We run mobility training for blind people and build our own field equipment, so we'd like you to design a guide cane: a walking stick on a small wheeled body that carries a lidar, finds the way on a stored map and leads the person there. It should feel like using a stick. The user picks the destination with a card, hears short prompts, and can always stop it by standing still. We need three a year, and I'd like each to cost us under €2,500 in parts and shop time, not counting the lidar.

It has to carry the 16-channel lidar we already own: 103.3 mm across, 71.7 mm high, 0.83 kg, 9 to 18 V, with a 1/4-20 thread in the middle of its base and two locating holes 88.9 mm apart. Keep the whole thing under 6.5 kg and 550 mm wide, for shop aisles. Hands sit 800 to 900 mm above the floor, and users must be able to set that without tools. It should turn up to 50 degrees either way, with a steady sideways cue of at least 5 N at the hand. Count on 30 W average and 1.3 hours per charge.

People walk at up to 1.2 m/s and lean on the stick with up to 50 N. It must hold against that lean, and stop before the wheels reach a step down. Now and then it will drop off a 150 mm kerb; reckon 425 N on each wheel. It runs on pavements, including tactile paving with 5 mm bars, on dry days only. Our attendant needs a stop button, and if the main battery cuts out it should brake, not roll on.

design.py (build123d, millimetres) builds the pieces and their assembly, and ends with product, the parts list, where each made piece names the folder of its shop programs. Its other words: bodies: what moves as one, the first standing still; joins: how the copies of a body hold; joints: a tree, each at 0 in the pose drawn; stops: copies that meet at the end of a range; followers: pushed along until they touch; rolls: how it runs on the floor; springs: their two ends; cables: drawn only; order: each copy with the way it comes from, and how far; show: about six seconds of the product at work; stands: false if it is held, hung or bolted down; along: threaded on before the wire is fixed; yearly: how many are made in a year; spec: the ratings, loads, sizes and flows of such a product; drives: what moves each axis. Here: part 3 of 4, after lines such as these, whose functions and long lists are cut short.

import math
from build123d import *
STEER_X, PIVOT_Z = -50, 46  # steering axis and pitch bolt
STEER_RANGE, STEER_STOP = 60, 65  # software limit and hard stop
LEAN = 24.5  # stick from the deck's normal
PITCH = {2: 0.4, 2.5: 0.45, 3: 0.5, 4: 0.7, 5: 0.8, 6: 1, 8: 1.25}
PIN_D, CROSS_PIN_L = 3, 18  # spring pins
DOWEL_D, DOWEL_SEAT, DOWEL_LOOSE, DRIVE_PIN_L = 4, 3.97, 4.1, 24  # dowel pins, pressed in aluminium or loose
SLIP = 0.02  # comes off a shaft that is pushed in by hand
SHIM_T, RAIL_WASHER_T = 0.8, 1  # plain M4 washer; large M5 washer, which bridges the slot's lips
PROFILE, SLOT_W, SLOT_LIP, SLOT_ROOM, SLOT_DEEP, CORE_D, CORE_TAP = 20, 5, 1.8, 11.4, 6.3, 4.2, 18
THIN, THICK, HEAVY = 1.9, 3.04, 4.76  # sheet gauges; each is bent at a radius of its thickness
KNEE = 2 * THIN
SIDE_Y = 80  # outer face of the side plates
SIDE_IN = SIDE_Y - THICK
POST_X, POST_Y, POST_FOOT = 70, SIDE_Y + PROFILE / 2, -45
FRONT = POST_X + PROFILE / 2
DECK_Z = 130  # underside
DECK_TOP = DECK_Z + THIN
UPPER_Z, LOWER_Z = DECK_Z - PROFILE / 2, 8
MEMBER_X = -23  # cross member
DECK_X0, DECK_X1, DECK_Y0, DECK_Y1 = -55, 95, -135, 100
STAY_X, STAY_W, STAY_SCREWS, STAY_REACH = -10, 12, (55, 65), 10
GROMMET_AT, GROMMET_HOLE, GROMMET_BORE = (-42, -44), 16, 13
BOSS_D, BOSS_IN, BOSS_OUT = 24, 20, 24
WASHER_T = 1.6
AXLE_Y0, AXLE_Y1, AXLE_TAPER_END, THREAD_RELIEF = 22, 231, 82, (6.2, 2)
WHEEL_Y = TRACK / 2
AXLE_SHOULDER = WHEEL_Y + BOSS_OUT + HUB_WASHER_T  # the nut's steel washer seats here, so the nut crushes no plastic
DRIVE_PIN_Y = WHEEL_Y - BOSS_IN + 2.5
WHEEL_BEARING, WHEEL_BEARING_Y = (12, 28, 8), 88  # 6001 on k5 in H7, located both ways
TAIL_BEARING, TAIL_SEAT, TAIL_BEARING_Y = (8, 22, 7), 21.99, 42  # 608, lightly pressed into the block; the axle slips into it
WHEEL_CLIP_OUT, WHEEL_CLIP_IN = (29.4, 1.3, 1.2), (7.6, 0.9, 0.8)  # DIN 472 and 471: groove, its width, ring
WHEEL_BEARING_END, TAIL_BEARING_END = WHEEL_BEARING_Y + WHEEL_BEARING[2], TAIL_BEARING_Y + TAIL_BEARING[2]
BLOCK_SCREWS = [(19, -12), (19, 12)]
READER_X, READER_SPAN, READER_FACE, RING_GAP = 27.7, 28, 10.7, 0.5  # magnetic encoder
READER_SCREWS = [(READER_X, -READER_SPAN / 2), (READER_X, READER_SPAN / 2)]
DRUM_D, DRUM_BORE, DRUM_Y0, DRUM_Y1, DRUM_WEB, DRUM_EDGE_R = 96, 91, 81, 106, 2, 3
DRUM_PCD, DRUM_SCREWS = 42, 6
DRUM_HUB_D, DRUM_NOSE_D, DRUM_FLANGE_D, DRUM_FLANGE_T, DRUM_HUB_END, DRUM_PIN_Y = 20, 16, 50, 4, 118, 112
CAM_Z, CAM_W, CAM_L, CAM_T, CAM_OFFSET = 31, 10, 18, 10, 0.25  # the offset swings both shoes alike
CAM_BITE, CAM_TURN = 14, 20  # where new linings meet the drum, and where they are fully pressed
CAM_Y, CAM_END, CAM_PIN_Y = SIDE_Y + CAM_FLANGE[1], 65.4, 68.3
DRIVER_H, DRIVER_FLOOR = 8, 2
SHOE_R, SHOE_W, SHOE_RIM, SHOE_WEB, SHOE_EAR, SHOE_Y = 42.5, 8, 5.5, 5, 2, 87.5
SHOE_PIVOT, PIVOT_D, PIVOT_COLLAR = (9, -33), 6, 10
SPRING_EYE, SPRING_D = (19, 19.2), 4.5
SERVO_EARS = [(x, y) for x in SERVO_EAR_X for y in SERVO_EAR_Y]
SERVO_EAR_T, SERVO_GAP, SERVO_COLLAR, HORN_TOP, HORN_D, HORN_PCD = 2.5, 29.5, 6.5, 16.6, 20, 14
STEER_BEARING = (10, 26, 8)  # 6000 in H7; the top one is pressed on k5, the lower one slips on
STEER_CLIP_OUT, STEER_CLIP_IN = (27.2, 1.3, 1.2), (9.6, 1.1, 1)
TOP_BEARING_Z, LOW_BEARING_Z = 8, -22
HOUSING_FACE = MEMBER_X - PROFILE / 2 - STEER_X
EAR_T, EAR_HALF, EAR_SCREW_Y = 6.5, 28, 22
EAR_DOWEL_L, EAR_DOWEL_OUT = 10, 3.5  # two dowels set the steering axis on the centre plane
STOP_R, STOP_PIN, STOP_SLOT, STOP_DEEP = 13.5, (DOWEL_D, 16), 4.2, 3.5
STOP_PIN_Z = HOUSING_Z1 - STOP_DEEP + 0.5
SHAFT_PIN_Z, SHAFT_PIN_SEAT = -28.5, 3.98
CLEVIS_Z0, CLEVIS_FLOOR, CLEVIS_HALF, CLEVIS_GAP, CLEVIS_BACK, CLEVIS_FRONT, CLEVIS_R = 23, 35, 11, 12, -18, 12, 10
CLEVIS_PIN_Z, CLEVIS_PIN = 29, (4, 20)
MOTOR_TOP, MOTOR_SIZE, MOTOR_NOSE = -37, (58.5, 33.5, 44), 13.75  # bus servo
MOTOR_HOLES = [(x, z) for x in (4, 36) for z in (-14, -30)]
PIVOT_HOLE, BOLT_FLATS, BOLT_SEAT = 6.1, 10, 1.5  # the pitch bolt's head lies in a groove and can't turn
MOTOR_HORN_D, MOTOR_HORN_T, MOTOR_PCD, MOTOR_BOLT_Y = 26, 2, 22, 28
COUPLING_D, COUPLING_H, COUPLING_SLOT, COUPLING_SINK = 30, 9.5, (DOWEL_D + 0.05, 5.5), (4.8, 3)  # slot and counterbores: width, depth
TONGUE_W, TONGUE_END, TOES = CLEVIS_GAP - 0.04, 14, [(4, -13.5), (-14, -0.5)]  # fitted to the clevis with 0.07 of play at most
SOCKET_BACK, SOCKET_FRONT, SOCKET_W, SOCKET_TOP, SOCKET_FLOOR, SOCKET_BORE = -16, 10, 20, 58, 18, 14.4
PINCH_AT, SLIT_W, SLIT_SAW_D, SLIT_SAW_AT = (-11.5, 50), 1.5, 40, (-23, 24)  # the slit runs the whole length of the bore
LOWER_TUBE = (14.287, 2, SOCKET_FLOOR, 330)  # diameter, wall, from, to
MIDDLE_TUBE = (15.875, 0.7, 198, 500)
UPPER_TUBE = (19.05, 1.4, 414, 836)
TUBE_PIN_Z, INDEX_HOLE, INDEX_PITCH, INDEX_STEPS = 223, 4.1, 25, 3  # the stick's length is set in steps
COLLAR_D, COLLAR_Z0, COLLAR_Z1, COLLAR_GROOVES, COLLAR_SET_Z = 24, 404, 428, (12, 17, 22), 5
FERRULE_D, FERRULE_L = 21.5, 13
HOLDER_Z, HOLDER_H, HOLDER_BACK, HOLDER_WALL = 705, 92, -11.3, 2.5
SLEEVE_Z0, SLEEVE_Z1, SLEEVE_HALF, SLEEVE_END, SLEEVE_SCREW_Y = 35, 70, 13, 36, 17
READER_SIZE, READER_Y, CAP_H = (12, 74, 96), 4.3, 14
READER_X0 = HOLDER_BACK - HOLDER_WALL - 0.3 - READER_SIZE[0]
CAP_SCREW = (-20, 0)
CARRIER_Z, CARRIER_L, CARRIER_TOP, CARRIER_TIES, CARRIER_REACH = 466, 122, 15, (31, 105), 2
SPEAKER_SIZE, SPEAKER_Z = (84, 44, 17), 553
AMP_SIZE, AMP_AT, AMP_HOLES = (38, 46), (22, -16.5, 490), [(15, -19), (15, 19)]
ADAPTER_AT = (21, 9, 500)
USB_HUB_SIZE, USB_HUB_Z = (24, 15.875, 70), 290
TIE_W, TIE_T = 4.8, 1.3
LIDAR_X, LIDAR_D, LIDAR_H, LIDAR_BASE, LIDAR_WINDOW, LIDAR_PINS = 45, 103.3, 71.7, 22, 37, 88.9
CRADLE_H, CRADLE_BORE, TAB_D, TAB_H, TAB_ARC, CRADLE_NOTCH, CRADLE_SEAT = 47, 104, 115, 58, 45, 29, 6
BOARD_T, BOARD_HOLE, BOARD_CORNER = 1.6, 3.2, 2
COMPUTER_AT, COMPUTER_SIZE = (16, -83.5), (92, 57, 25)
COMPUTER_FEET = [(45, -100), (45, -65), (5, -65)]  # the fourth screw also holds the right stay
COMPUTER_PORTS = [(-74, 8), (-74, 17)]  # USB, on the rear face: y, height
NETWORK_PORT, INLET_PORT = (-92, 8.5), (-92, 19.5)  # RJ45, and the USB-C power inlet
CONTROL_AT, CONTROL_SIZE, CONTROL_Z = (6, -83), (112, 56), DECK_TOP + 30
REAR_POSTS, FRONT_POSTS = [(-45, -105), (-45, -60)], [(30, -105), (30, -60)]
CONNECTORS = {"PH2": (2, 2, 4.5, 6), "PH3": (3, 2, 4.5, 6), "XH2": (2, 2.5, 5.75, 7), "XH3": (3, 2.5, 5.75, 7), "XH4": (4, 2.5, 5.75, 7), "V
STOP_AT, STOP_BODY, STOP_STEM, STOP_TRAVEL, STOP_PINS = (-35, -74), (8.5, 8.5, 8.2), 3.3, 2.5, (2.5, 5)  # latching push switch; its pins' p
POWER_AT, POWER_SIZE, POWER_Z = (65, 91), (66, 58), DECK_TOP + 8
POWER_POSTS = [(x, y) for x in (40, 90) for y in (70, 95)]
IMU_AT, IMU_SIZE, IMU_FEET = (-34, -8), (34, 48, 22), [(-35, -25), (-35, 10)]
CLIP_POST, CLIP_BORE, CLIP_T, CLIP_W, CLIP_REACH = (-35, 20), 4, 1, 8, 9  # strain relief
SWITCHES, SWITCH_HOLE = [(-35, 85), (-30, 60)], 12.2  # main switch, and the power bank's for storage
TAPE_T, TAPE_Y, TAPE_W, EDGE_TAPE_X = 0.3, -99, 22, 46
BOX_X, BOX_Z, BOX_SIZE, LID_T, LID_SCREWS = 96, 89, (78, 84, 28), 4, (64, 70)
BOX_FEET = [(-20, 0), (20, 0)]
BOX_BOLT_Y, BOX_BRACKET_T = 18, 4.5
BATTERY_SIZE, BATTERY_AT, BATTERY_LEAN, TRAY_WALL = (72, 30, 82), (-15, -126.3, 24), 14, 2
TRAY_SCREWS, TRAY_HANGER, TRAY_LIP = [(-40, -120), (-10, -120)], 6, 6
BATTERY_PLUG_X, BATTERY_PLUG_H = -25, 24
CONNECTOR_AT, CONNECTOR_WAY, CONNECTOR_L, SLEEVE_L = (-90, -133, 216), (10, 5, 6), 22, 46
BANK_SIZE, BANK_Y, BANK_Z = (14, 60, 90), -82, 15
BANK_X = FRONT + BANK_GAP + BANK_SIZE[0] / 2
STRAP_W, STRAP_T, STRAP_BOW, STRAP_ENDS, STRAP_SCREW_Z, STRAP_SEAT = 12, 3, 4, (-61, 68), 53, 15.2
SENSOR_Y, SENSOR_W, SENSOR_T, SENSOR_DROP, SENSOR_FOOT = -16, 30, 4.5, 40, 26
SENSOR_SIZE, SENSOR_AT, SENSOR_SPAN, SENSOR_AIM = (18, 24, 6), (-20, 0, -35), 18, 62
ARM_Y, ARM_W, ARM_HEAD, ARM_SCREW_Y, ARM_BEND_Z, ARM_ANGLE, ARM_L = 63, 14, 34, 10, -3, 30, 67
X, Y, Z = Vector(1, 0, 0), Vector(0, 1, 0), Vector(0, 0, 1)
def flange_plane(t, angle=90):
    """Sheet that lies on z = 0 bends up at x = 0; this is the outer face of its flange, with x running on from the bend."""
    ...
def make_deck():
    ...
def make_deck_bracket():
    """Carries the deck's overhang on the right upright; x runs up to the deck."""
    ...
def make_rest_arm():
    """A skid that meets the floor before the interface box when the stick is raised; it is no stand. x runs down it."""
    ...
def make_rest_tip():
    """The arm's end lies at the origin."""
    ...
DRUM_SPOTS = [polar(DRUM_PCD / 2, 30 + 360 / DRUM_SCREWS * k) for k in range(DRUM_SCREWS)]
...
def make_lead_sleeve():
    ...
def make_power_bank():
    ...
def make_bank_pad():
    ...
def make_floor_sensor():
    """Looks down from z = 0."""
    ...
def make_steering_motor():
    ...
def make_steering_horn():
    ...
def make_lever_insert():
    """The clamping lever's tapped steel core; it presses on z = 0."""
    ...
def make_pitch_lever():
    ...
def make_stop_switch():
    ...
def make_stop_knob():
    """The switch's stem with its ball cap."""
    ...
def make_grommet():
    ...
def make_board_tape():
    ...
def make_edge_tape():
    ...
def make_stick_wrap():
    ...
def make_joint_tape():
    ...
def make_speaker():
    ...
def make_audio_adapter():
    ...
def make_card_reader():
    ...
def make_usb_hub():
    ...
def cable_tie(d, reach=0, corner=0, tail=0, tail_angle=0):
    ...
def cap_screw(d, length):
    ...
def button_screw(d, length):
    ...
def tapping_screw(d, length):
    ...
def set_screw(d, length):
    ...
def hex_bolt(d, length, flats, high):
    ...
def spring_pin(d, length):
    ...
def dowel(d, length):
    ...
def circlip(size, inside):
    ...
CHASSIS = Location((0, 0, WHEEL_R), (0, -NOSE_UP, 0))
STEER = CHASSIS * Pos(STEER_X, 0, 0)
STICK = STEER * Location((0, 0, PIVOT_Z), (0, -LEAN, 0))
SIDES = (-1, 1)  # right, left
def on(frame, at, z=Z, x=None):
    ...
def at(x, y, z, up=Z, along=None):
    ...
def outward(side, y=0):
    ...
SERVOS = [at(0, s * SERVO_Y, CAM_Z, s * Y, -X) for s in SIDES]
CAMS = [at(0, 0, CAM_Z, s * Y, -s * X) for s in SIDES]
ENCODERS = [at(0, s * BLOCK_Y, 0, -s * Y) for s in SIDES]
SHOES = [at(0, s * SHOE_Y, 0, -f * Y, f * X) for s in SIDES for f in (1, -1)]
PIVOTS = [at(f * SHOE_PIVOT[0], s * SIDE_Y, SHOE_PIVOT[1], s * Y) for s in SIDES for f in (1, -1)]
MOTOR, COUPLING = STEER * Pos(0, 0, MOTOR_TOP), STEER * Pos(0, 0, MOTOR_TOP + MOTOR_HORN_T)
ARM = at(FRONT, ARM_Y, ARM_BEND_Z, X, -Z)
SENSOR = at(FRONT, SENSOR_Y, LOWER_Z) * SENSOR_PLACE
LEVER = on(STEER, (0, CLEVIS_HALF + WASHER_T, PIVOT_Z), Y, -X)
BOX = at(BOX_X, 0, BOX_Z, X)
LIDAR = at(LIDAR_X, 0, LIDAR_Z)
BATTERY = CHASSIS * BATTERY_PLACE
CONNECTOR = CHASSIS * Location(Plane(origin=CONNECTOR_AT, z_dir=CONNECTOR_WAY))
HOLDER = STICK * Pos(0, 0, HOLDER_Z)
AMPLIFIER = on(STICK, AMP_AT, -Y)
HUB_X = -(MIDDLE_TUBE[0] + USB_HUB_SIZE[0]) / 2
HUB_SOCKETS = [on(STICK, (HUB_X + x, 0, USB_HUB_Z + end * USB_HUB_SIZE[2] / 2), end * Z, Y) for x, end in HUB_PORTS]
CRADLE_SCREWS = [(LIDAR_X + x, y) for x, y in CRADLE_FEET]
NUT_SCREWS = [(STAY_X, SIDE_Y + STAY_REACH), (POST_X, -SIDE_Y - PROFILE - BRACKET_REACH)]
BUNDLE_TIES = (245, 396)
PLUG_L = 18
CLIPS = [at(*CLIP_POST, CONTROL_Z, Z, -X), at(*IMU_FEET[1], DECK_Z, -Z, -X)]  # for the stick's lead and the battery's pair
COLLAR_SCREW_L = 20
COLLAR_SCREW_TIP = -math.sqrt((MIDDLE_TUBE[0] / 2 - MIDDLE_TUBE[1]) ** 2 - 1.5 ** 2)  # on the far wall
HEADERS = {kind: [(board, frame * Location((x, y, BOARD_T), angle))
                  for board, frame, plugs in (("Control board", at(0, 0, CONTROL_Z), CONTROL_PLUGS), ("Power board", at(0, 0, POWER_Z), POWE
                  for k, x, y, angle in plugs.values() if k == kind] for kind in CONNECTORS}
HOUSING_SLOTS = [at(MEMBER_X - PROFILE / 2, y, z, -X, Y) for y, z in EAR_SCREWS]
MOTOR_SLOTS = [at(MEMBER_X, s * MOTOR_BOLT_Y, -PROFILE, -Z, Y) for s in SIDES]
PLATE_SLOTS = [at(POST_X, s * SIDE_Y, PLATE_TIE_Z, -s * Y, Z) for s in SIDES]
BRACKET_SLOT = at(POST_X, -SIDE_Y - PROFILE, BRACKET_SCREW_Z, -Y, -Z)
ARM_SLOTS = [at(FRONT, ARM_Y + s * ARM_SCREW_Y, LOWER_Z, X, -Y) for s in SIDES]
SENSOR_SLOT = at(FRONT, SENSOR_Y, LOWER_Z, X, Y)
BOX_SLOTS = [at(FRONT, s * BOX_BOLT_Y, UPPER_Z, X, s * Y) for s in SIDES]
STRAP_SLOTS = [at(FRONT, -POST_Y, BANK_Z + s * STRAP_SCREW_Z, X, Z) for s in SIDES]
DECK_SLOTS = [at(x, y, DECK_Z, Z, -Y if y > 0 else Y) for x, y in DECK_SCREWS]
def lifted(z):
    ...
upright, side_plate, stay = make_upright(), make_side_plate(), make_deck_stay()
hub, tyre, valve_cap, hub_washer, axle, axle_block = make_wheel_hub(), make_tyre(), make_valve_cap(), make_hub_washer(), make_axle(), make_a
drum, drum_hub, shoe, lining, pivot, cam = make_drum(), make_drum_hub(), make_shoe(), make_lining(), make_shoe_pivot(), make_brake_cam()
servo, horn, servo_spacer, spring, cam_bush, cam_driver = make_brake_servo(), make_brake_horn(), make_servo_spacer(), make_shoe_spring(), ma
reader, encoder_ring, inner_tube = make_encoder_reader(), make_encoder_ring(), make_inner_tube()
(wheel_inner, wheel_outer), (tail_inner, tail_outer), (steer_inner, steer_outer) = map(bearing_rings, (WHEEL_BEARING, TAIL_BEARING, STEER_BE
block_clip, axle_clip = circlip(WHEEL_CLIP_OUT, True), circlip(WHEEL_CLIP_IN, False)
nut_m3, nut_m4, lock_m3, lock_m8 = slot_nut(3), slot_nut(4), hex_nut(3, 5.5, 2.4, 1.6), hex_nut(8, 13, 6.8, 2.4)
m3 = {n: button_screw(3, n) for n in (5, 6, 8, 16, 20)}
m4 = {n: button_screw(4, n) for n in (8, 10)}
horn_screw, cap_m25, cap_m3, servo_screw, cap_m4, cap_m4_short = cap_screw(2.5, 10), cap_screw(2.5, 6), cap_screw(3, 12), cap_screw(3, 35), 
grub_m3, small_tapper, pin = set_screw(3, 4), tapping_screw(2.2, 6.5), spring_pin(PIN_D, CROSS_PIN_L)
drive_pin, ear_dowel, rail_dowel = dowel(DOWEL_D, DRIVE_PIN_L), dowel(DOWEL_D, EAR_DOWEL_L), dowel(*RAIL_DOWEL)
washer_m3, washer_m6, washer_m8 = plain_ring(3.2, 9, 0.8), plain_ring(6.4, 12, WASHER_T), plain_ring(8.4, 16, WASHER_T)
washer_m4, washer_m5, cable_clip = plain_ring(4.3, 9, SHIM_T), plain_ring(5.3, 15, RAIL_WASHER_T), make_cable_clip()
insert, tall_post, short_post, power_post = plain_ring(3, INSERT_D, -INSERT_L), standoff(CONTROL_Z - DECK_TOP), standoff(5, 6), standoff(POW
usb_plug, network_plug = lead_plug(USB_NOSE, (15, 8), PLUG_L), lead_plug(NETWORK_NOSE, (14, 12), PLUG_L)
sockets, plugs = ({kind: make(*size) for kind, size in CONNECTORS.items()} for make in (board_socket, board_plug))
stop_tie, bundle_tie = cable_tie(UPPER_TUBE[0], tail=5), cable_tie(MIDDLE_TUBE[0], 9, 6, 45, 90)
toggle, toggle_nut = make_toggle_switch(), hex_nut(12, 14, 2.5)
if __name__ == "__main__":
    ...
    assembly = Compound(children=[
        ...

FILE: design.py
        *[p * lifted(THICK) * m4[8] for p in PLATE_SLOTS],  # Plate screw
        *[p * lifted(HEAVY) * m4[10] for p in ARM_SLOTS],  # Arm screw
        *[p * lifted(THIN + SHIM_T) * m4[8] for p in MOTOR_SLOTS + [BRACKET_SLOT]],  # Bracket screw
        *[p * lifted(THIN) * washer_m4 for p in MOTOR_SLOTS + [BRACKET_SLOT]],  # Bracket washer
        at(POST_X, -SIDE_Y - PROFILE, DECK_Z - KNEE, -Y, Z) * make_deck_bracket(),  # Deck bracket-1
        *[at(STAY_X, s * SIDE_Y, DECK_Z - KNEE, s * Y, Z) * stay for s in SIDES],  # Deck stay
        *[at(STAY_X, s * (SIDE_Y + THIN), z, s * Y) * m3[5] for s in SIDES for z in STAY_SCREWS],  # Stay screw
        at(0, 0, DECK_Z) * make_deck(),  # Deck-1
        *[p * lifted(THIN) * m3[6] for p in DECK_SLOTS],  # Deck screw
        *[at(x, y, DECK_TOP) * m3[8] for x, y in NUT_SCREWS + TRAY_SCREWS],  # Top screw
        *[at(x, y, DECK_Z - THIN, -Z) * lock_m3 for x, y in NUT_SCREWS],  # Deck nut
        ARM * make_rest_arm(),  # Rest arm-1
        ARM * Location(flange_plane(HEAVY, ARM_ANGLE)) * Pos(ARM_L, 0, 0) * make_rest_tip(),  # Rest tip-1

        *[outward(s) * axle_block for s in SIDES],  # Axle block
        *[at(x, s * SIDE_Y, z, s * Y) * m4[10] for s in SIDES for x, z in BLOCK_SCREWS],  # Block screw
        *[outward(s, WHEEL_BEARING_Y) * wheel_outer for s in SIDES],  # Wheel bearing outer
        *[outward(s, WHEEL_BEARING_Y) * wheel_inner for s in SIDES],  # Wheel bearing inner
        *[outward(s, TAIL_BEARING_Y) * tail_outer for s in SIDES],  # Tail bearing outer
        *[outward(s, TAIL_BEARING_Y) * tail_inner for s in SIDES],  # Tail bearing inner
        *[outward(s, WHEEL_BEARING_END) * block_clip for s in SIDES],  # Block circlip
        *[outward(s, TAIL_BEARING_Y - WHEEL_CLIP_IN[2]) * axle_clip for s in SIDES],  # Axle circlip
        *[outward(s) * axle for s in SIDES],  # Axle
        *[at(0, s * DRUM_PIN_Y, 0, X) * pin for s in SIDES],  # Axle pin
        *[at(-DRIVE_PIN_L / 2, s * DRIVE_PIN_Y, 0, X) * drive_pin for s in SIDES],  # Drive pin
        *[outward(s, WHEEL_Y) * hub for s in SIDES],  # Wheel hub
        *[outward(s, WHEEL_Y) * tyre for s in SIDES],  # Tyre
        *[outward(s, WHEEL_Y) * inner_tube for s in SIDES],  # Inner tube
        *[on(outward(s, WHEEL_Y), VALVE_KNEE + VALVE_WAY * 5, VALVE_WAY, Y) * valve_cap for s in SIDES],  # Valve cap
        *[outward(s, WHEEL_Y + BOSS_OUT) * hub_washer for s in SIDES],  # Hub washer
        *[outward(s, AXLE_SHOULDER) * washer_m8 for s in SIDES],  # Axle washer
        *[outward(s, AXLE_SHOULDER + WASHER_T) * lock_m8 for s in SIDES],  # Wheel nut
        *[p * reader for p in ENCODERS],  # Encoder reader
        *[p * Pos(x, y, 6.8) * cap_m3 for p in ENCODERS for x, y in READER_SCREWS],  # Reader screw
        *[p * lifted(RING_GAP) * encoder_ring for p in ENCODERS],  # Encoder ring
        *[on(p, way * ((TAIL_BEARING[0] - SLIP) / 2 + 4) + Z * (RING_GAP + 14), way) * grub_m3 for p in ENCODERS for way in (X, Y)],  # Ring screw

        *[outward(s) * drum for s in SIDES],  # Drum
        *[outward(s) * drum_hub for s in SIDES],  # Drum hub
        *[outward(s, DRUM_Y1) * Pos(x, y) * m3[6] for s in SIDES for x, y in DRUM_SPOTS],  # Drum screw
        *[p * shoe for p in SHOES],  # Shoe
        *[p * lining for p in SHOES],  # Lining
        *[p * pivot for p in PIVOTS],  # Shoe pivot
        *[p * lifted(PIVOT_H) * washer_m3 for p in PIVOTS],  # Pivot washer
        *[p * lifted(PIVOT_H + 0.8) * m3[16] for p in PIVOTS],  # Pivot screw
        *[at(0, s * SHOE_Y, SPRING_EYE[1], Y) * spring for s in SIDES],  # Shoe spring
        *[p * servo for p in SERVOS],  # Brake servo
        *[p * horn for p in SERVOS],  # Brake horn
        *[p * lifted(SERVO_EAR_T) * servo_spacer for p in SERVOS],  # Servo spacer
        *[on(p, (x, y, 0), -Z) * servo_screw for p in SERVOS for x, y in SERVO_EARS],  # Servo screw
        *[p * lifted(SIDE_Y) * cam_bush for p in CAMS],  # Cam bush
        *[p * cam for p in CAMS],  # Brake cam
        *[on(p, (0, 0, CAM_PIN_Y), Y) * pin for p in CAMS],  # Cam pin
        *[p * lifted(HORN_TOP) * cam_driver for p in SERVOS],  # Cam driver
        *[p * Pos(x, y, HORN_TOP + DRIVER_FLOOR) * m3[5] for p in SERVOS for x, y in CAM_HORN_SPOTS],  # Cam screw

        STEER * make_steering_housing(),  # Steering housing-1
        *[on(STEER, (HOUSING_FACE + EAR_DOWEL_OUT - EAR_DOWEL_L, s * EAR_SCREW_Y, 0), X) * ear_dowel for s in SIDES],  # Housing dowel
        *[p * lifted(EAR_T) * cap_m4 for p in HOUSING_SLOTS + BOX_SLOTS],  # Mount screw
        *[STEER * lifted(z) * steer_outer for z in (TOP_BEARING_Z, LOW_BEARING_Z)],  # Steering bearing outer
        *[STEER * lifted(z) * steer_inner for z in (TOP_BEARING_Z, LOW_BEARING_Z)],  # Steering bearing inner
        STEER * lifted(LOW_BEARING_Z + STEER_BEARING[2]) * make_steering_spacer(),  # Steering spacer-1
        STEER * lifted(LOW_BEARING_Z + STEER_BEARING[2]) * make_steering_sleeve(),  # Steering sleeve-1
        STEER * lifted(LOW_BEARING_Z - STEER_CLIP_OUT[2]) * circlip(STEER_CLIP_OUT, True),  # Housing circlip-1
        STEER * lifted(LOW_BEARING_Z - STEER_CLIP_IN[2]) * circlip(STEER_CLIP_IN, False),  # Shaft circlip-1
        STEER * make_steering_shaft(),  # Steering shaft-1
        STEER * make_clevis(),  # Clevis-1
        on(STEER, (0, 0, CLEVIS_PIN_Z), Y) * spring_pin(*CLEVIS_PIN),  # Clevis pin-1

        STEER * Pos(-STOP_R, 0, STOP_PIN_Z) * dowel(*STOP_PIN),  # Stop pin-1
        on(STEER, (-DRIVE_PIN_L / 2, 0, SHAFT_PIN_Z), X) * drive_pin,  # Shaft pin-1
        MOTOR * make_steering_motor(),  # Steering motor-1
        MOTOR * make_steering_horn(),  # Steering horn-1
        COUPLING * make_coupling(),  # Coupling-1
        *[COUPLING * Pos(x, y, COUPLING_H - COUPLING_SINK[1]) * horn_screw for x, y in HORN_SPOTS],  # Horn screw
        at(MEMBER_X, -MOTOR_SIZE[1] / 2, MOTOR_KNEE_Z, -Y, Z) * make_right_motor_bracket(),  # Right motor bracket-1
        at(MEMBER_X, MOTOR_SIZE[1] / 2, MOTOR_KNEE_Z, Y, Z) * make_left_motor_bracket(),  # Left motor bracket-1
        *[on(MOTOR, (x, s * (MOTOR_SIZE[1] / 2 + THIN), z), s * Y) * cap_m25 for s in SIDES for x, z in MOTOR_HOLES],  # Motor screw
        on(STEER, (0, CLEVIS_HALF, PIVOT_Z), Y) * washer_m6,  # Pitch washer-1
        on(STEER, (0, BOLT_SEAT - CLEVIS_HALF, PIVOT_Z), -Y) * hex_bolt(6, 30, BOLT_FLATS, 4),  # Pitch bolt-1
        LEVER * make_lever_insert(),  # Pitch nut-1
        LEVER * make_pitch_lever(),  # Pitch lever-1

        STICK * make_socket(),  # Socket-1
        on(STICK, (PINCH_AT[0], -SOCKET_W / 2, PINCH_AT[1]), -Y) * cap_screw(4, 20),  # Pinch screw-1
        STICK * lifted(LOWER_TUBE[2]) * make_lower_tube(),  # Lower tube-1
        STICK * lifted(MIDDLE_TUBE[2]) * make_middle_tube(),  # Middle tube-1
        STICK * lifted(UPPER_TUBE[2]) * make_upper_tube(),  # Upper tube-1
        on(STICK, (0, 0, TUBE_PIN_Z), X) * spring_pin(PIN_D, 16),  # Tube pin-1
        STICK * lifted(COLLAR_Z0) * make_collar(),  # Collar-1
        on(STICK, (0, COLLAR_SCREW_TIP + COLLAR_SCREW_L, COLLAR_Z0 + COLLAR_SET_Z), Y) * set_screw(4, COLLAR_SCREW_L),  # Collar screw-1
        STICK * lifted(COLLAR_Z1) * make_stick_wrap(),  # Stick wrap-1
        STICK * lifted(MIDDLE_TUBE[2]) * make_joint_tape(),  # Joint tape-1
        STICK * lifted(UPPER_TUBE[3] - FERRULE_L) * make_ferrule(),  # Ferrule-1
        STICK * lifted(UPPER_TUBE[3]) * make_grip(),  # Grip-1
        HOLDER * make_holder(),  # Holder-1
        HOLDER * lifted(HOLDER_H) * make_holder_cap(),  # Holder cap-1
        HOLDER * Pos(READER_X0, READER_Y, 3) * make_card_reader(),  # Card reader-1
        HOLDER * Pos(*CAP_SCREW, HOLDER_H + CAP_SEAT) * tapping_screw(2.9, 13),  # Cap screw-1
        on(HOLDER, (SLEEVE_SEAT, SLEEVE_SCREW_Y, SLEEVE_SCREW_Z), X) * cap_screw(3, 20),  # Holder screw-1
        *[HOLDER * Location((0, 0, z), -20) * stop_tie for z in (SLEEVE_Z0 - TIE_W / 2 - 0.7, SLEEVE_Z1 + TIE_W / 2 + 0.7)],  # Holder tie
        STICK * lifted(CARRIER_Z) * make_audio_carrier(),  # Audio carrier-1
        STICK * Location((0, 0, CARRIER_Z + CARRIER_TIES[0]), 180) * cable_tie(WRAP_D, CARRIER_REACH, WRAP_D / 2 - 0.1, 122, 90),  # Long carrier tie-1
        STICK * Location((0, 0, CARRIER_Z + CARRIER_TIES[1]), 180) * cable_tie(WRAP_D, CARRIER_REACH, WRAP_D / 2 - 0.1),  # Carrier tie-1
        on(STICK, (CARRIER_TOP, 0, SPEAKER_Z), X, Z) * make_speaker(),  # Speaker-1
        STICK * Pos(ADAPTER_AT) * make_audio_adapter(),  # Audio adapter-1
        AMPLIFIER * make_amplifier_board(),  # Amplifier board-1
        *[AMPLIFIER * Pos(x, y, BOARD_T) * small_tapper for x, y in AMP_HOLES],  # Amplifier screw
        STICK * Pos(HUB_X, 0, USB_HUB_Z) * make_usb_hub(),  # USB hub-1
        STICK * lifted(USB_HUB_Z - 12) * cable_tie(MIDDLE_TUBE[0], USB_HUB_SIZE[0], 2, 95, 10),  # Long hub tie-1
        STICK * lifted(USB_HUB_Z + 28) * cable_tie(MIDDLE_TUBE[0], USB_HUB_SIZE[0], 2),  # Hub tie-1
        *[STICK * Location((0, 0, z), -90) * bundle_tie for z in BUNDLE_TIES],  # Bundle tie

        at(LIDAR_X, 0, DECK_TOP) * make_cradle(),  # Cradle-1
        *[p * insert for p in [at(x, y, DECK_TOP, -Z) for x, y in CRADLE_SCREWS] + [at(x, y, DECK_Z) for x, y in TRAY_SCREWS] + [on(HOLDER, (HOLDER_BACK - HOLDER_WALL, SLEEVE_SCREW_Y, SLEEVE_SCREW_Z), -X)]],  # Insert
        *[at(x, y, DECK_Z, -Z) * m3[8] for x, y in CRADLE_SCREWS + COMPUTER_FEET + IMU_FEET[:1]],  # Unit screw
        *[p * cable_clip for p in CLIPS],  # Cable clip
        *[p * lifted(2 * CLIP_T) * m3[8] for p in CLIPS],  # Clip screw
        at(*COMPUTER_SCREWS[-1], DECK_Z - THIN, -Z) * button_screw(3, 10),  # Stay top screw-1
        LIDAR * make_lidar_base(),  # Lidar base-1
        LIDAR * make_lidar_window(),  # Lidar window-1
        LIDAR * make_lidar_cap(),  # Lidar cap-1
        LIDAR * make_lidar_rotor(),  # Lidar rotor-1
        on(LIDAR, (0, 0, -CRADLE_SEAT), -Z) * cap_screw(6.35, 12.7),  # Lidar screw-1
        LIDAR * lifted(LIDAR_BASE + LIDAR_WINDOW) * make_bumper(),  # Bumper-1
        at(*COMPUTER_AT, DECK_TOP) * make_computer(),  # Computer-1
        at(*IMU_AT, DECK_TOP) * make_imu(),  # Inertial sensor-1
        *[at(x, y, DECK_TOP) * tall_post for x, y in REAR_POSTS + [CLIP_POST]],  # Tall standoff
        *[at(x, y, DECK_TOP + COMPUTER_SIZE[2]) * short_post for x, y in FRONT_POSTS],  # Short standoff
        *[at(x, y, DECK_TOP) * power_post for x, y in POWER_POSTS],  # Power standoff
        *[at(x, y, DECK_Z, -Z) * m3[5] for x, y in REAR_POSTS + POWER_POSTS + [CLIP_POST]],  # Standoff screw
        at(*CONTROL_AT, CONTROL_Z) * make_control_board(),  # Control board-1
        at(*POWER_AT, POWER_Z) * make_power_board(),  # Power board-1
        *[at(x, y, z + BOARD_T) * m3[5] for posts, z in ((REAR_POSTS + FRONT_POSTS, CONTROL_Z), (POWER_POSTS, POWER_Z)) for x, y in posts],  # Board screw
        *[p * sockets["PH2"] for _, p in HEADERS["PH2"]],  # PH2 socket
        *[p * plugs["PH2"] for _, p in HEADERS["PH2"]],  # PH2 plug
        *[p * sockets["PH3"] for _, p in HEADERS["PH3"]],  # PH3 socket
        *[p * plugs["PH3"] for _, p in HEADERS["PH3"]],  # PH3 plug
        *[p * sockets["XH2"] for _, p in HEADERS["XH2"]],  # XH2 socket
        *[p * plugs["XH2"] for _, p in HEADERS["XH2"]],  # XH2 plug
        *[p * sockets["XH3"] for _, p in HEADERS["XH3"]],  # XH3 socket
        *[p * plugs["XH3"] for _, p in HEADERS["XH3"]],  # XH3 plug
        *[p * sockets["XH4"] for _, p in HEADERS["XH4"]],  # XH4 socket
        *[p * plugs["XH4"] for _, p in HEADERS["XH4"]],  # XH4 plug
        *[p * sockets["VH2"] for _, p in HEADERS["VH2"]],  # VH2 socket
        *[p * plugs["VH2"] for _, p in HEADERS["VH2"]],  # VH2 plug
        *[p * sockets["VH3"] for _, p in HEADERS["VH3"]],  # VH3 socket
        *[p * plugs["VH3"] for _, p in HEADERS["VH3"]],  # VH3 plug
        at(*STOP_AT, CONTROL_Z + BOARD_T) * make_stop_switch(),  # Stop switch-1
        at(*STOP_AT, CONTROL_Z + BOARD_T) * make_stop_knob(),  # Stop knob-1
        *[at(*p, DECK_Z) * toggle for p in SWITCHES],  # Toggle switch
        *[at(*p, DECK_TOP) * toggle_nut for p in SWITCHES],  # Switch nut
        at(*GROMMET_AT, DECK_Z) * make_grommet(),  # Grommet-1
        at(0, TAPE_Y, 0) * make_board_tape(),  # Board tape-1
        at(EDGE_TAPE_X, DECK_Y0, DECK_Z, Z, -Y) * make_edge_tape(),  # Edge tape-1
        *[p * usb_plug for p in [at(COMPUTER_REAR, y, DECK_TOP + z, -X) for y, z in COMPUTER_PORTS] + [on(STICK, Vector(ADAPTER_AT) - Z * 10, -Z, Y)] + HUB_SOCKETS],  # USB plug
        at(COMPUTER_REAR, INLET_PORT[0], DECK_TOP + INLET_PORT[1], -X) * lead_plug(USB_C_NOSE, (12, 6.4), PLUG_L),  # Inlet plug-1
        *[p * network_plug for p in (at(COMPUTER_REAR, NETWORK_PORT[0], DECK_TOP + NETWORK_PORT[1], -X), on(BOX, BOX_NETWORK, -X))],  # Network plug

        at(FRONT, 0, UPPER_Z) * make_box_bracket(),  # Box bracket-1
        BOX * make_interface_box(),  # Interface box-1
        BOX * make_interface_lid(),  # Interface lid-1
        *[BOX * Pos(x, y, BOX_SIZE[2] + 2) * m3[8] for x, y in LID_SPOTS],  # Lid screw
        *[on(BOX, (x, y, -BOX_BRACKET_T), -Z) * cap_m4_short for x, y in BOX_FEET],  # Box screw
        on(BOX, BOX_SUPPLY, X) * make_supply_plug(),  # Supply plug-1
        CHASSIS * make_battery_tray(),  # Battery tray-1
        BATTERY * make_battery(),  # Battery-1
        BATTERY * lifted(TRAY_LIP + 1) * make_battery_strap(),  # Battery strap-1
        BATTERY * Pos(BATTERY_PLUG_X, 0, BATTERY_SIZE[2]) * make_battery_plug(),  # Battery plug-1
        CHASSIS * make_fuse_holder(),  # Fuse holder-1
        CONNECTOR * make_lead_connector(),  # Lead connector-1
        CONNECTOR * lifted(CONNECTOR_L) * make_lead_sleeve(),  # Lead sleeve-1
        at(FRONT, -POST_Y, BANK_Z) * make_bank_pad(),  # Bank pad-1
        at(BANK_X, BANK_Y, BANK_Z) * make_power_bank(),  # Power bank-1
        at(FRONT, -POST_Y, BANK_Z) * make_bank_strap(),  # Bank strap-1
        *[p * lifted(STRAP_SEAT) * m3[20] for p in STRAP_SLOTS],  # Strap screw
        at(FRONT, SENSOR_Y, LOWER_Z) * make_sensor_bracket(),  # Sensor bracket-1
        SENSOR_SLOT * lifted(SENSOR_T) * m4[10],  # Sensor bracket screw-1
        SENSOR * make_floor_sensor(),  # Floor sensor-1
        *[on(SENSOR, (0, s * SENSOR_SPAN / 2, -BOARD_T), -Z) * small_tapper for s in SIDES],  # Sensor screw
    ])


# ================================================================ the product
def spot(frame, *xyz):
    return [round(v, 3) for v in (frame * Pos(*xyz)).position]


def way(frame, direction):
    return [round(v, 6) for v in ((frame * Pos(direction)).position - frame.position).normalized()]


def copies(name, *numbers):
    return [f"{name}-{n}" for n in numbers]


def span(name, first, last):
    return copies(name, *range(first, last + 1))


def of_side(name, side, each=1):
    """The copies of one side, 0 the right and 1 the left."""
    return span(name, side * each + 1, side * each + each)


def thread(d, start, end, male=False, pitch=None):
    return {"male": male, "d": d, "pitch": pitch or PITCH[d], "from": list(start), "to": list(end)}


def made(name, material, finish, **more):
    return name, {"folder": name.lower().replace(" ", "_"), "material": material, "finish": finish, **more}


def unit(name, sold_as, material, finish, grams, **more):
    return name, {"bought": sold_as, "material": material, "finish": finish, "grams": grams, **more}


def standard(sold_as, *names, **more):
    return [(name, {"bought": sold_as, **more}) for name in names]


EXTRUDED, BAR, SHEET = "aluminium 6063-T6", "aluminium 6061-T6", "aluminium 5052-H32"
POLE = "aluminium 7075-T6"  # the drawn tube of slim telescopic poles
DARK = "#1d1d20 anodised aluminium"
BLACK, CREAM, WHITE, GOLD, GREEN = "black plastic", "#f0d9a8 plastic", "#eeeeee plastic", "#c98a2e anodised aluminium", "#86d496 plastic"
WHEEL = "pneumatic pram wheel 9 x 1.75 (230 x 44), ribbed tyre and tube on a moulded drop-centre rim, 2.5 bar, bore 12 with pin slot"
PUCK = "16-channel lidar 103 x 72, spun by its own brushless motor, 9 to 18 V 8 W"
INTERFACE = "lidar interface box, 12 V, Ethernet"
BUS_SERVO = "bus servo 12 V, metal spur gears 272:1, 10.6 N m, 4.4 A, 12-bit absolute encoder"
BRAKE_SERVO = "hobby servo standard 60 g, metal gears, 1.8 N m, 6 V 3 A, round metal horn"
ENCODER = "magnetic encoder ring and reader 20, bore 8, 8192 steps"
FUSE_LEAD = "battery lead with XT60 plug, inline blade fuse 10 A and two-pole connector"
STOP = "PCB latching push switch 8.5 x 8.5, self-locking, 0.5 A 50 V, with ball cap"
TOGGLE = "toggle switch M12, on-off, DPST, 10 A 250 V"
CLAMP_LEVER = "tapped clamping lever M6, flat lever 63 mm, zinc"
SPRING_STEEL = ("spring steel", "blackened steel")

PIECES = dict([
    *[made(n, EXTRUDED, "aluminium") for n in ("Cross member", "Lower rail", "Upper rail", "Upright")],
    made("Side plate", SHEET, DARK),
    *[made(n, SHEET, "#cfc8ae anodised aluminium") for n in ("Deck", "Deck stay")],
    *[made(n, SHEET, "aluminium") for n in ("Deck bracket", "Right motor bracket", "Left motor bracket")],
    made("Rest arm", SHEET, "white paint"),
    *[made(n, BAR, "aluminium") for n in ("Axle block", "Drum hub", "Steering housing", "Steering spacer", "Steering sleeve", "Coupling", "Clevis", "Socket")],
    made("Axle", "aluminium 7075-T6", "aluminium", threads=[thread(8, (0, 0, AXLE_Y1), (0, 0, AXLE_SHOULDER + THREAD_RELIEF[1]), True)]),
    *[made(n, "alloy steel 42CrMo4", "zinc steel") for n in ("Steering shaft", "Brake cam")],
    made("Drum", BAR, DARK),
    made("Shoe pivot", "brass C360", "brass"),
    made("Lower tube", POLE, "aluminium"),
    made("Middle tube", POLE, GOLD),
    *[made(n, BAR, GOLD) for n in ("Upper tube", "Collar")],
    made("Ferrule", "brass C360", "brass"),
    *[made(n, "PA12", BLACK) for n in ("Shoe", "Cam driver", "Servo spacer", "Box bracket", "Battery tray")],
    *[made(n, "PA12", CREAM) for n in ("Hub washer", "Cradle", "Sensor bracket")],
    *[made(n, "PA12", "#efe9d2 plastic") for n in ("Bank strap", "Rest tip", "Audio carrier")],
    made("Holder", "PA12", WHITE),
    made("Holder cap", "PA12", "#55b4e6 plastic"),
    made("Grip", "PA12", "#33261f plastic"),
    made("Control board", "FR4", "#3f86a8 plastic"),
    made("Power board", "FR4", "#dba53a plastic"),
    made("Amplifier board", "FR4", "#e6cf9c plastic"),

    unit("Wheel hub", WHEEL, "PP", BLACK, 112),
    unit("Tyre", WHEEL, "rubber", "black rubber", 190, flexible=True),
    unit("Inner tube", WHEEL, "butyl rubber", "black rubber", 60, flexible=True, threads=[thread(6, VALVE_KNEE + VALVE_WAY * 14, VALVE_KNEE + VALVE_WAY * 4, True, 0.8)]),
    unit("Valve cap", "valve cap, plated brass", "brass", "chrome", 4, threads=[thread(6, (0, 0, 0), (0, 0, 10), pitch=0.8)]),
    unit("Lidar base", PUCK, "aluminium", "aluminium", 300, threads=[thread(6.35, (0, 0, 0), (0, 0, 8), pitch=1.27)]),
    unit("Lidar window", PUCK, "PC", "#23252b plastic", 35),
    unit("Lidar cap", PUCK, "aluminium", "#d9dfe2 paint", 95),
    unit("Lidar rotor", PUCK, "aluminium", DARK, 400),
    unit("Bumper", "self-adhesive foam strip 12 x 8", "foam", "#38383a rubber", 1),
    unit("Interface box", INTERFACE, "ABS", BLACK, 85, threads=[thread(4, (x, y, 0), (x, y, 8)) for x, y in BOX_FEET] + [thread(3, (x, y, BOX_SIZE[2]), (x, y, BOX_SIZE[2] - 9)) for x, y in LID_SPOTS]),
    unit("Interface lid", INTERFACE, "PC", "#9c92ad plastic", 18),
    unit("Computer", "single-board computer in its case, USB-C inlet 5 V, 2 A and 1 A for its USB ports", "ABS", BLACK, 85,
         threads=[thread(3, (x, y, 0), (x, y, 8)) for x, y in on_board(COMPUTER_SCREWS, COMPUTER_AT)] + [thread(3, (x, y, COMPUTER_SIZE[2]), (x, y, COMPUTER_SIZE[2] - 8)) for x, y in on_board(FRONT_POSTS, COMPUTER_AT)]),
    unit("Inertial sensor", "inertial sensor, 9 axes, USB, 5 V 0.5 W", "aluminium", "#f2602f paint", 40, threads=[thread(3, (x, y, 0), (x, y, 8)) for x, y in on_board(IMU_FEET, IMU_AT)]),
    unit("Battery", "lithium polymer pack 3S, 11.1 V 4.4 Ah, with protection board, thermistor and XT60 socket", "lithium polymer", "#a8222e plastic", 340),
    unit("Battery strap", "hook-and-loop strap 16 mm", "fabric", "black fabric", 4, flexible=True),
    unit("Battery plug", FUSE_LEAD, "PA6", BLACK, 6),
    unit("Fuse holder", FUSE_LEAD, "PVC", "#f0483c plastic", 18),
    unit("Lead connector", FUSE_LEAD, "PA6", WHITE, 3),
    unit("Lead sleeve", FUSE_LEAD, "PVC", BLACK, 3),
    unit("Power bank", "USB power bank 5 V 3 A, 5 Ah, always on, with protection, thermistor and built-in leads", "ABS", "#26242b plastic", 115),
    unit("Bank pad", "self-adhesive hook-and-loop tape 20 mm, both halves", "fabric", "black fabric", 1),
    unit("Cable clip", "nylon P-clip 4 mm, 8 wide, M3", "pa66", BLACK, 0.3),
    unit("Floor sensor", "time-of-flight range sensor module, 5 V 20 mA", "FR4", BLACK, 3),
    unit("Steering motor", BUS_SERVO, "aluminium", BLACK, 153, threads=[thread(2.5, (x, s * MOTOR_SIZE[1] / 2, z), (x, s * (MOTOR_SIZE[1] / 2 - 5), z)) for s in SIDES for x, z in MOTOR_HOLES]),
    unit("Steering horn", BUS_SERVO, "steel", "zinc steel", 12, threads=[thread(2.5, (x, y, MOTOR_HORN_T), (x, y, -2.5)) for x, y in HORN_SPOTS]),
    unit("Brake servo", BRAKE_SERVO, "PA6-GF30", BLACK, 55),
    unit("Brake horn", BRAKE_SERVO, "brass", "brass", 5, threads=[thread(3, (x, y, HORN_TOP), (x, y, HORN_TOP - 3)) for x, y in CAM_HORN_SPOTS]),
    unit("Lining", "flexible moulded brake lining strip 8 x 2.5, friction 0.4, 1 MPa, cut to length", "rubber NBR, fibre-filled", "#4a4038 rubber", 2.8),  # the leading shoe would lock itself at 0.8
    unit("Cam bush", "flanged sintered bush 8 x 12 x 12, flange 16 x 2", "sintered bronze SINT-A50, oil-soaked", "bronze, brass-coloured", 6.14),
    unit("Pitch nut", CLAMP_LEVER, "mild steel", "blackened steel", 16, threads=[thread(6, (0, 0, 0), (0, 0, 10))]),
    unit("Pitch lever", CLAMP_LEVER, "zinc die casting", "black powder coat", 38),
    unit("Shoe spring", "tension spring 0.5 x 4.5, free length 28, 0.25 N/mm", *SPRING_STEEL, 1, flexible=True),
    unit("Encoder reader", ENCODER, "zinc die casting", "zinc", 32),
    unit("Encoder ring", ENCODER, "mild steel S235", "blackened steel", 29.4, threads=[thread(3, w * 7.5 + Z * 14, w * 4 + Z * 14) for w in (X, Y)]),
    unit("Toggle switch", TOGGLE, "brass", "chrome", 29, threads=[thread(12, (0, 0, 0.5), (0, 0, 12), True, 1)]),
    unit("Switch nut", "panel nut M12 x 1", "brass", "chrome", 1.1, threads=[thread(12, (0, 0, 0), (0, 0, 2.5), pitch=1)]),
    unit("Stop switch", STOP, "pa66", "grey plastic", 1),
    unit("Stop knob", STOP, "ABS", BLACK, 2.3),
    unit("Grommet", "rubber grommet 13, hole 16, for 2 mm sheet", "rubber", "black rubber", 0.6),
    *[unit(n, "masking tape, crepe paper, green", "paper", GREEN, g, flexible=True) for n, g in (("Board tape", 0.4), ("Edge tape", 0.2), ("Stick wrap", 3), ("Joint tape", 0.1))],
    unit("Speaker", "oval speaker in its case 84 x 44, 8 ohm 1 W", "ABS", "#3c3f42 plastic", 45),
    unit("Audio adapter", "USB audio adapter, 5 V 0.1 A", "ABS", WHITE, 6),
    unit("Card reader", "NFC card reader, USB, 5 V 0.2 A", "ABS", "#4a5060 plastic", 55),
    unit("USB hub", "USB hub with moulded lead, 5 V 0.9 A", "ABS", BLACK, 22),
    unit("USB plug", "moulded USB plug of a lead", "PVC", BLACK, 4),
    unit("Inlet plug", "moulded USB-C plug of a 3 A lead", "PVC", BLACK, 2),
    unit("Network plug", "RJ45 plug of a patch lead", "PVC", BLACK, 3),
    *[unit(f"{kind} {part}", f"JST {kind[:2]} {part}, {pins} poles, pitch {pitch}, keyed", "PA6", "#f3f0e4 plastic", round(0.0028 * pins * pitch * high, 2))
      for kind, (pins, pitch, _, high) in CONNECTORS.items() for part in ("socket", "plug")],
    unit("Supply plug", "barrel plug 5.5 x 2.1 of a lead", "PVC", BLACK, 4),
    *[unit(n, "cable tie 4.8 x 200, nylon, 220 N", "pa66", BLACK, 1.4, flexible=True) for n in ("Holder tie", "Long carrier tie", "Carrier tie", "Long hub tie", "Hub tie", "Bundle tie")],

    *standard("BEARING 6001", "Wheel bearing outer", "Wheel bearing inner"),
    *standard("BEARING 608", "Tail bearing outer", "Tail bearing inner"),
    *standard("BEARING 6000", "Steering bearing outer", "Steering bearing inner"),
    unit("Block circlip", "bore circlip DIN 472 28 x 1.2, groove 29.4 x 1.3", *SPRING_STEEL, 1.8, flexible=True),
    unit("Housing circlip", "bore circlip DIN 472 26 x 1.2, groove 27.2 x 1.3", *SPRING_STEEL, 1.6, flexible=True),
    unit("Axle circlip", "shaft circlip DIN 471 8 x 0.8, groove 7.6 x 0.9", *SPRING_STEEL, 0.2, flexible=True),
    unit("Shaft circlip", "shaft circlip DIN 471 10 x 1, groove 9.6 x 1.1", *SPRING_STEEL, 0.4, flexible=True),
    *[unit(n, f"slotted spring pin ISO 8752 {size}, heavy duty", *SPRING_STEEL, g, flexible=True) for n, size, g in (("Axle pin", "3 x 18", 0.6), ("Cam pin", "3 x 18", 0.6), ("Tube pin", "3 x 16", 0.5), ("Clevis pin", "4 x 20", 1.2))],
    *[unit(f"Slot nut M{d}", f"T-slot nut for profile, slot 5, M{d}, drop-in with ball, steel", "mild steel", "zinc steel", g, threads=[thread(d, (0, 0, 0.8), (0, 0, -3.7))]) for d, g in ((3, 2.6), (4, 2.4))],
    *[unit(n, f"brass hexagon spacer M3 x {h}, tapped at both ends", "brass", "brass", 0.18 * h, threads=[thread(3, (0, 0, z), (0, 0, h / 2)) for z in (0, h)]) for n, h in (("Tall standoff", 30), ("Power standoff", 8))],
    unit("Short standoff", "brass hexagon spacer M3 x 5 with a 6 mm stud", "brass", "brass", 1.2, threads=[thread(3, (0, 0, 5), (0, 0, 0.5)), thread(3, (0, 0, 0), (0, 0, -6), True)]),
    unit("Lidar screw", "socket cap screw 1/4-20 x 1/2", "steel", "blackened steel", 6, threads=[thread(6.35, (0, 0, 0), (0, 0, -12.7), True, 1.27)]),
    *[unit(n, f"hardened dowel pin 4 m6 x {length}, steel, ISO 8734", "bearing steel 100Cr6", "steel", round(0.1 * length, 1))
      for n, length in (("Stop pin", STOP_PIN[1]), ("Shaft pin", DRIVE_PIN_L), ("Drive pin", DRIVE_PIN_L), ("Housing dowel", EAR_DOWEL_L))],
    *standard("ISO2338 5x12", "Rail dowel"),
    unit("Rail washer", "large washer ISO 7093 M5", "steel", "zinc steel", 1.2),
    unit("Pivot washer", "large washer ISO 7093 M3", "steel", "zinc steel", 0.35),
    *standard("ISO7380 M5x16", "Member screw"), *standard("ISO7380 M5x35", "Rail screw"),
    *standard("ISO7380 M4x8", "Plate screw", "Bracket screw"), *standard("ISO7380 M4x10", "Arm screw", "Sensor bracket screw", "Block screw"),
    *standard("ISO7380 M3x5", "Stay screw", "Standoff screw", "Board screw", "Cam screw"), *standard("ISO7380 M3x6", "Deck screw", "Drum screw", finish="zinc steel"),
    *standard("ISO7380 M3x8", "Top screw", "Unit screw", "Clip screw", "Lid screw"), *standard("ISO7380 M3x10", "Stay top screw"),
    *standard("ISO4762 M3x35", "Servo screw"), *standard("ISO7380 M3x16", "Pivot screw"), *standard("ISO7380 M3x20", "Strap screw"),
    *standard("ISO4762 M2.5x10", "Horn screw"), *standard("ISO4762 M2.5x6", "Motor screw"), *standard("ISO4762 M3x12", "Reader screw"), *standard("ISO4762 M3x20", "Holder screw"),
    *standard("ISO4762 M4x10", "Box screw"), *standard("ISO4762 M4x12", "Mount screw"), *standard("ISO4762 M4x20", "Pinch screw"), *standard("ISO4017 M6x30", "Pitch bolt"),
    *standard("ISO4026 M3x4", "Ring screw"), *standard("ISO4026 M4x20", "Collar screw"),
    *standard("TAPPING 2.2x6.5", "Amplifier screw", "Sensor screw"), *standard("TAPPING 2.9x13", "Cap screw"),
    *standard("ISO10511 M3", "Deck nut"), *standard("ISO7040 M8", "Wheel nut"),
    *standard("ISO7089 M4", "Bracket washer"), *standard("ISO7089 M6", "Pitch washer"), *standard("ISO7089 M8", "Axle washer"), *standard("INSERT M3x6", "Insert"),
])


def headers(board, part):
    return [f"{kind} {part}-{n}" for kind, places in HEADERS.items() for n, (owner, _) in enumerate(places, 1) if owner == board]


# ---- What moves
BOARDS = ("Control board", "Power board", "Amplifier board")
HANDS = ("right", "left")
SHOE_NAMES = [f"{hand} {end} shoe" for hand in HANDS for end in ("front", "rear")]
BODIES = {
    "frame": [],
    "yoke": [f"{n}-1" for n in ("Steering sleeve", "Shaft circlip", "Steering shaft", "Shaft pin", "Clevis", "Clevis pin", "Stop pin", "Steering horn", "Coupling", "Pitch washer", "Pitch bolt", "Pitch nut", "Pitch lever")]
            + [*copies("Steering bearing inner", 1, 2), *span("Horn screw", 1, len(HORN_SPOTS))],
    "stick": [f"{n}-1" for n in ("Socket", "Pinch screw", "Lower tube", "Middle tube", "Upper tube", "Tube pin", "Collar", "Collar screw", "Stick wrap", "Joint tape", "Ferrule", "Grip", "Holder", "Holder cap", "Card reader",
                                 "Cap screw", "Holder screw", "Audio carrier", "Long carrier tie", "Carrier tie", "Speaker", "Audio adapter", "Amplifier board", "USB hub", "Long hub tie", "Hub tie")]
             + ["Insert-6", *span("USB plug", 3, 6), *headers("Amplifier board", "socket"), *headers("Amplifier board", "plug")] + [c for n in ("Holder tie", "Amplifier screw", "Bundle tie") for c in copies(n, 1, 2)],
    "lidar rotor": ["Lidar rotor-1"],
    "stop button": ["Stop knob-1"],
    **{f"{hand} wheel": [f"{n}-{k + 1}" for n in ("Axle", "Wheel bearing inner", "Tail bearing inner", "Axle circlip", "Axle pin", "Drive pin", "Axle washer", "Wheel hub", "Tyre", "Inner tube", "Valve cap",
                                                  "Hub washer", "Wheel nut", "Encoder ring", "Drum", "Drum hub")] + of_side("Ring screw", k, 2) + of_side("Drum screw", k, DRUM_SCREWS) for k, hand in enumerate(HANDS)},
    **{f"{hand} cam": [f"{n}-{k + 1}" for n in ("Brake horn", "Cam driver", "Brake cam", "Cam pin")] + of_side("Cam screw", k, 2) for k, hand in enumerate(HANDS)},
    **{name: [f"Shoe-{k}", f"Lining-{k}"] for k, name in enumerate(SHOE_NAMES, 1)},
}


def toe_lean(toe, side):
    """The stick's lean at which this toe of the tongue meets the clevis floor."""
    return side * math.degrees(math.acos((PIVOT_Z - CLEVIS_FLOOR) / math.hypot(*toe))) - math.degrees(math.atan2(toe[0], -toe[1]))


PITCH_RANGE = [round(toe_lean(TOES[0], 1) - LEAN, 1), round(toe_lean(TOES[1], -1) - LEAN, 1)]
SHOE_SWING = 1.3


def hinge(name, parent, body, frame, axis, **more):
    return {"name": name, "type": "hinge", "on": parent, "moves": body, "at": spot(frame, 0, 0, 0), "axis": way(frame, axis), **more}

JOINTS = [
    hinge("steering", "frame", "yoke", STEER, Z, range=[-STEER_RANGE, STEER_RANGE]),
    hinge("stick pitch", "yoke", "stick", STICK, -Y, range=PITCH_RANGE, holds_by=["Socket-1", "Clevis-1"]),  # set by hand, with the lever slackened
    hinge("lidar", "frame", "lidar rotor", LIDAR * lifted(LIDAR_BASE + 12), Z),
    *[hinge(f"{hand} wheel", "frame", f"{hand} wheel", at(0, s * SIDE_Y, 0), Y) for hand, s in zip(HANDS, SIDES)],
    # Beyond CAM_BITE linings and shoes give; the servos take up wear by turning on
    *[hinge(f"{hand} brake", "frame", f"{hand} cam", CHASSIS * Pos(0, s * SIDE_IN, CAM_Z), Y, range=[0, CAM_TURN]) for hand, s in zip(HANDS, SIDES)],
    *[hinge(name, "frame", name, p * Pos(*SHOE_PIVOT), -Z, range=[0, SHOE_SWING]) for name, p in zip(SHOE_NAMES, SHOES)],
    {"name": "stop", "type": "slide", "on": "frame", "moves": "stop button", "at": spot(CHASSIS, *STOP_AT, CONTROL_Z + BOARD_T + STOP_BODY[2]), "axis": way(CHASSIS, -Z), "range": [0, STOP_TRAVEL],
     "holds_by": ["Stop knob-1", "Stop switch-1"]},
]


def joined(how, *pairs):
    return [[a if a[-1].isdigit() else a + "-1", b if b[-1].isdigit() else b + "-1", how] for a, b in pairs]


JOINS = [
    *joined("press", *[(f"{a}-{n}", f"{b}-{n}") for n in (1, 2) for a, b in (("Wheel bearing inner", "Axle"), ("Tail bearing outer", "Axle block"), ("Axle pin", "Axle"), ("Axle pin", "Drum hub"),
                                                                             ("Cam bush", "Side plate"), ("Rail dowel", "Side plate"), ("Cam pin", "Brake cam"))],
            ("Steering bearing inner-1", "Steering shaft"), ("Shaft pin", "Steering shaft"), ("Housing dowel-1", "Steering housing"), ("Housing dowel-2", "Steering housing"),
            ("Clevis pin", "Clevis"), ("Clevis pin", "Steering shaft"), ("Stop pin", "Clevis"), ("Tube pin", "Lower tube"), ("Tube pin", "Middle tube"),
            *[(f"Insert-{n}", host) for n, host in enumerate(["Cradle"] * 3 + ["Battery tray"] * 2 + ["Holder"], 1)],
            ("USB plug-1", "Computer"), ("USB plug-2", "Computer"), ("USB plug-3", "Audio adapter"), *[(plug, "USB hub") for plug in span("USB plug", 4, 6)], ("Network plug-1", "Computer"), ("Network plug-2", "Interface box"),
            ("Inlet plug", "Computer"), ("Supply plug", "Interface box"), ("Battery plug", "Battery"), *[pair for b in BOARDS for pair in zip(headers(b, "plug"), headers(b, "socket"))]),
    *joined("crimp", ("Lead connector", "Fuse holder")),
    *joined("glue", *[(f"Lining-{n}", f"Shoe-{n}") for n in range(1, 5)], ("Rest tip", "Rest arm"), ("Collar", "Upper tube"), ("Ferrule", "Upper tube"), ("Grip", "Upper tube"), ("Stick wrap", "Upper tube"), ("Joint tape", "Middle tube"),
            ("Speaker", "Audio carrier"), ("Audio adapter", "Audio carrier"), ("Bumper", "Lidar cap"), ("Bank pad", "Upright"), ("Bank pad", "Power bank"), ("Board tape", "Control board"), ("Board tape", "Deck"), ("Edge tape", "Deck")),
    *joined("clamp", ("Socket", "Lower tube"), ("Holder", "Upper tube")),
    *joined("solder", ("Stop switch", "Control board"), *[(socket, b) for b in BOARDS for socket in headers(b, "socket")]),
    *joined("tie", ("Holder tie-1", "Upper tube"), ("Holder tie-2", "Upper tube"), ("Bundle tie-1", "Middle tube"), ("Bundle tie-2", "Middle tube"),
            *[(tie, held) for tie in ("Long carrier tie", "Carrier tie") for held in ("Stick wrap", "Audio carrier")],
            *[(tie, held) for tie in ("Long hub tie", "Hub tie") for held in ("Middle tube", "USB hub")], ("Battery strap", "Battery tray"), ("Battery strap", "Battery")),
]


# ---- Order of assembly
def put(names, direction=None, travel=25, frame=CHASSIS):
    names = [n if n[-1].isdigit() or n[0] == "@" else n + "-1" for n in ([names] if isinstance(names, str) else names)]
    return {"put": names, "from": way(frame, direction), "travel": travel} if direction else {"put": names}


def formed(names, how):
    return {**put(names), "in_place": how}


def group(name, *steps):
    return {"group": name, "steps": list(steps)}


def rings(bearing, n):
    return [f"{bearing} bearing {r}-{n}" for r in ("outer", "inner")]


def side_steps(k):
    """One side plate with its axle block, encoder reader, camshaft and brake servo. The 608 is pressed in by its outer ring."""
    out, hand = SIDES[k] * Y, HANDS[k]
    return [group(f"{hand} block", put(of_side("Axle block", k)), put(rings("Tail", k + 1), out, 65), put(of_side("Encoder reader", k), -out), put(of_side("Reader screw", k, 2), -out)),
            group(f"{hand} servo", put(of_side("Brake servo", k) + of_side("Brake horn", k)), put(of_side("Cam driver", k), out), put(of_side("Cam screw", k, 2), out)),
            group(f"{hand} side", put(of_side("Side plate", k)), put(of_side("Cam bush", k) + of_side("Rail dowel", k), out), put(of_side("Servo spacer", k), -out), put(of_side("Brake cam", k), out),
                  put(of_side("Cam pin", k), Z, 30), put(f"@{hand} servo", -out, 40), put(of_side("Servo screw", k, 4), -out, 45), put(f"@{hand} block", -out, 70), put(of_side("Block screw", k, 2), out),
                  put(f"@{hand} upright", out), put(f"Plate screw-{k + 1}", -out))]


def brake_steps(k):
    """The axle, with the 6001 pressed on by its inner ring, goes in by hand; then shoes, drum and encoder ring."""
    out, hand = SIDES[k] * Y, HANDS[k]
    shoes = [group(f"shoe {n}", put(f"Shoe-{n}"), put(f"Lining-{n}", X, 20, SHOES[n - 1])) for n in (2 * k + 1, 2 * k + 2)]
    return [group(f"{hand} axle", put(of_side("Axle", k)), put(rings("Wheel", k + 1), out, 150)), put(f"@{hand} axle", out, 85), formed(of_side("Block circlip", k), "opened"), formed(of_side("Axle circlip", k), "opened"),
            put(of_side("Shoe pivot", k, 2), out), *shoes, *[put(f"@{s['group']}", out) for s in shoes], put(of_side("Pivot washer", k, 2), out), put(of_side("Pivot screw", k, 2), out),
            formed(of_side("Shoe spring", k), "opened"), put(of_side("Drum hub", k), out, 140), put(of_side("Axle pin", k), -X, 40), put(of_side("Drum", k), out, 155), put(of_side("Drum screw", k, DRUM_SCREWS), out),
            group(f"{hand} ring", put(of_side("Encoder ring", k)), put(f"Ring screw-{2 * k + 1}", X, 10, ENCODERS[k]), put(f"Ring screw-{2 * k + 2}", Y, 10, ENCODERS[k])), put(f"@{hand} ring", -out, 19)]


def wheel_steps(k):
    out, hand = SIDES[k] * Y, HANDS[k]
    return [group(f"{hand} wheel", put([f"{n}-{k + 1}" for n in ("Wheel hub", "Tyre", "Inner tube")]), put(of_side("Valve cap", k), VALVE_WAY, 11, outward(SIDES[k]))),
            put(of_side("Drive pin", k), X, 30), put(f"@{hand} wheel", out, 70), put(of_side("Hub washer", k), out), put(of_side("Axle washer", k), out), put(of_side("Wheel nut", k), out)]


ORDER = [
    put("Cross member"), put(span("Slot nut M4", 1, 6), Y, 120),
    group("right upright", put("Upright-1"), put(["Slot nut M4-7", "Slot nut M4-9", *copies("Slot nut M3", 1, 2)], Z, 180)),
    group("left upright", put("Upright-2"), put("Slot nut M4-8", -Z, 40)),
    group("lower rail", put("Lower rail"), put(span("Slot nut M4", 10, 12), Y, 110)),
    group("upper rail", put("Upper rail"), put([*copies("Slot nut M4", 13, 14), *copies("Slot nut M3", 3, 4)], Y, 165)),
    *side_steps(0), *side_steps(1),
    put("@right side", -Y, 60), put(copies("Member screw", 1, 2), -Y), put("@lower rail", Y, 40), put("Rail washer-1", -Y), put("Rail screw-1", -Y, 40),
    put("@upper rail", X, 40), put("Deck bracket", -Y), put("Bracket washer-3", -Y), put("Bracket screw-3", -Y), put("Rail screw-3", -Y, 40),
    put("@left side", Y, 60), put(copies("Member screw", 3, 4), Y), put(copies("Rail washer", 2, 3), Y), put(copies("Rail screw", 2, 4), Y, 40),
    *brake_steps(0), *brake_steps(1),

    # The top bearing is pressed onto the shaft by its inner ring, and the whole is pushed into the housing by hand
    group("spindle", put("Steering shaft"), put(rings("Steering", 1), -Z, 55), put("Steering sleeve", -Z, 45), put("Steering spacer", -Z, 45), put(rings("Steering", 2), -Z), formed("Shaft circlip", "opened"),
          put("Shaft pin", X, 30)),
    group("clevis", put("Clevis"), put("Stop pin", -Z)),
    group("steering", put("Steering housing"), put(copies("Housing dowel", 1, 2), X), put("@spindle", -Z, 70), formed("Housing circlip", "opened"), put("@clevis", Z), put("Clevis pin", Y, 30),
          put("Socket", -X, 60), put("Pitch bolt", -Y, 40), put("Pitch washer", Y, 15), put(["Pitch nut", "Pitch lever"], Y, 15)),
    group("motor", put(["Steering motor", "Steering horn"]), put("Coupling", Z), put(span("Horn screw", 1, len(HORN_SPOTS)), Z),
          put("Right motor bracket", -Y), put(span("Motor screw", 1, 4), -Y), put("Left motor bracket", Y), put(span("Motor screw", 5, 8), Y)),
    put("@steering", -X, 50), put(span("Mount screw", 1, 4), -X, 40), put("@motor", -Z, 50), put(copies("Bracket washer", 1, 2), -Z, 60), put(copies("Bracket screw", 1, 2), -Z, 60),

    put("Box bracket", X), put(copies("Mount screw", 5, 6), X),
    group("interface box", put(["Interface box", "Interface lid"]), put(span("Lid screw", 1, 4), X)), put("@interface box", X), put(copies("Box screw", 1, 2), -X),
    group("floor sensor", put("Sensor bracket"), put("Floor sensor", -Z, 8, SENSOR), put(copies("Sensor screw", 1, 2), -Z, 10, SENSOR)), put("@floor sensor", X, 45), put("Sensor bracket screw", X),
    group("rest", put("Rest arm"), put("Rest tip", X, 25, ARM * Location(flange_plane(HEAVY, ARM_ANGLE)))), put("@rest", X), put(copies("Arm screw", 1, 2), X),
    put("Bank pad", X), put("Power bank", X), put("Bank strap", X), put(copies("Strap screw", 1, 2), X),

    group("lidar", put("Cradle"), put(span("Insert", 1, 3), -Z), put([f"Lidar {n}" for n in ("base", "window", "cap", "rotor")], Z), put("Lidar screw", -Z, 60), put("Bumper", X)),
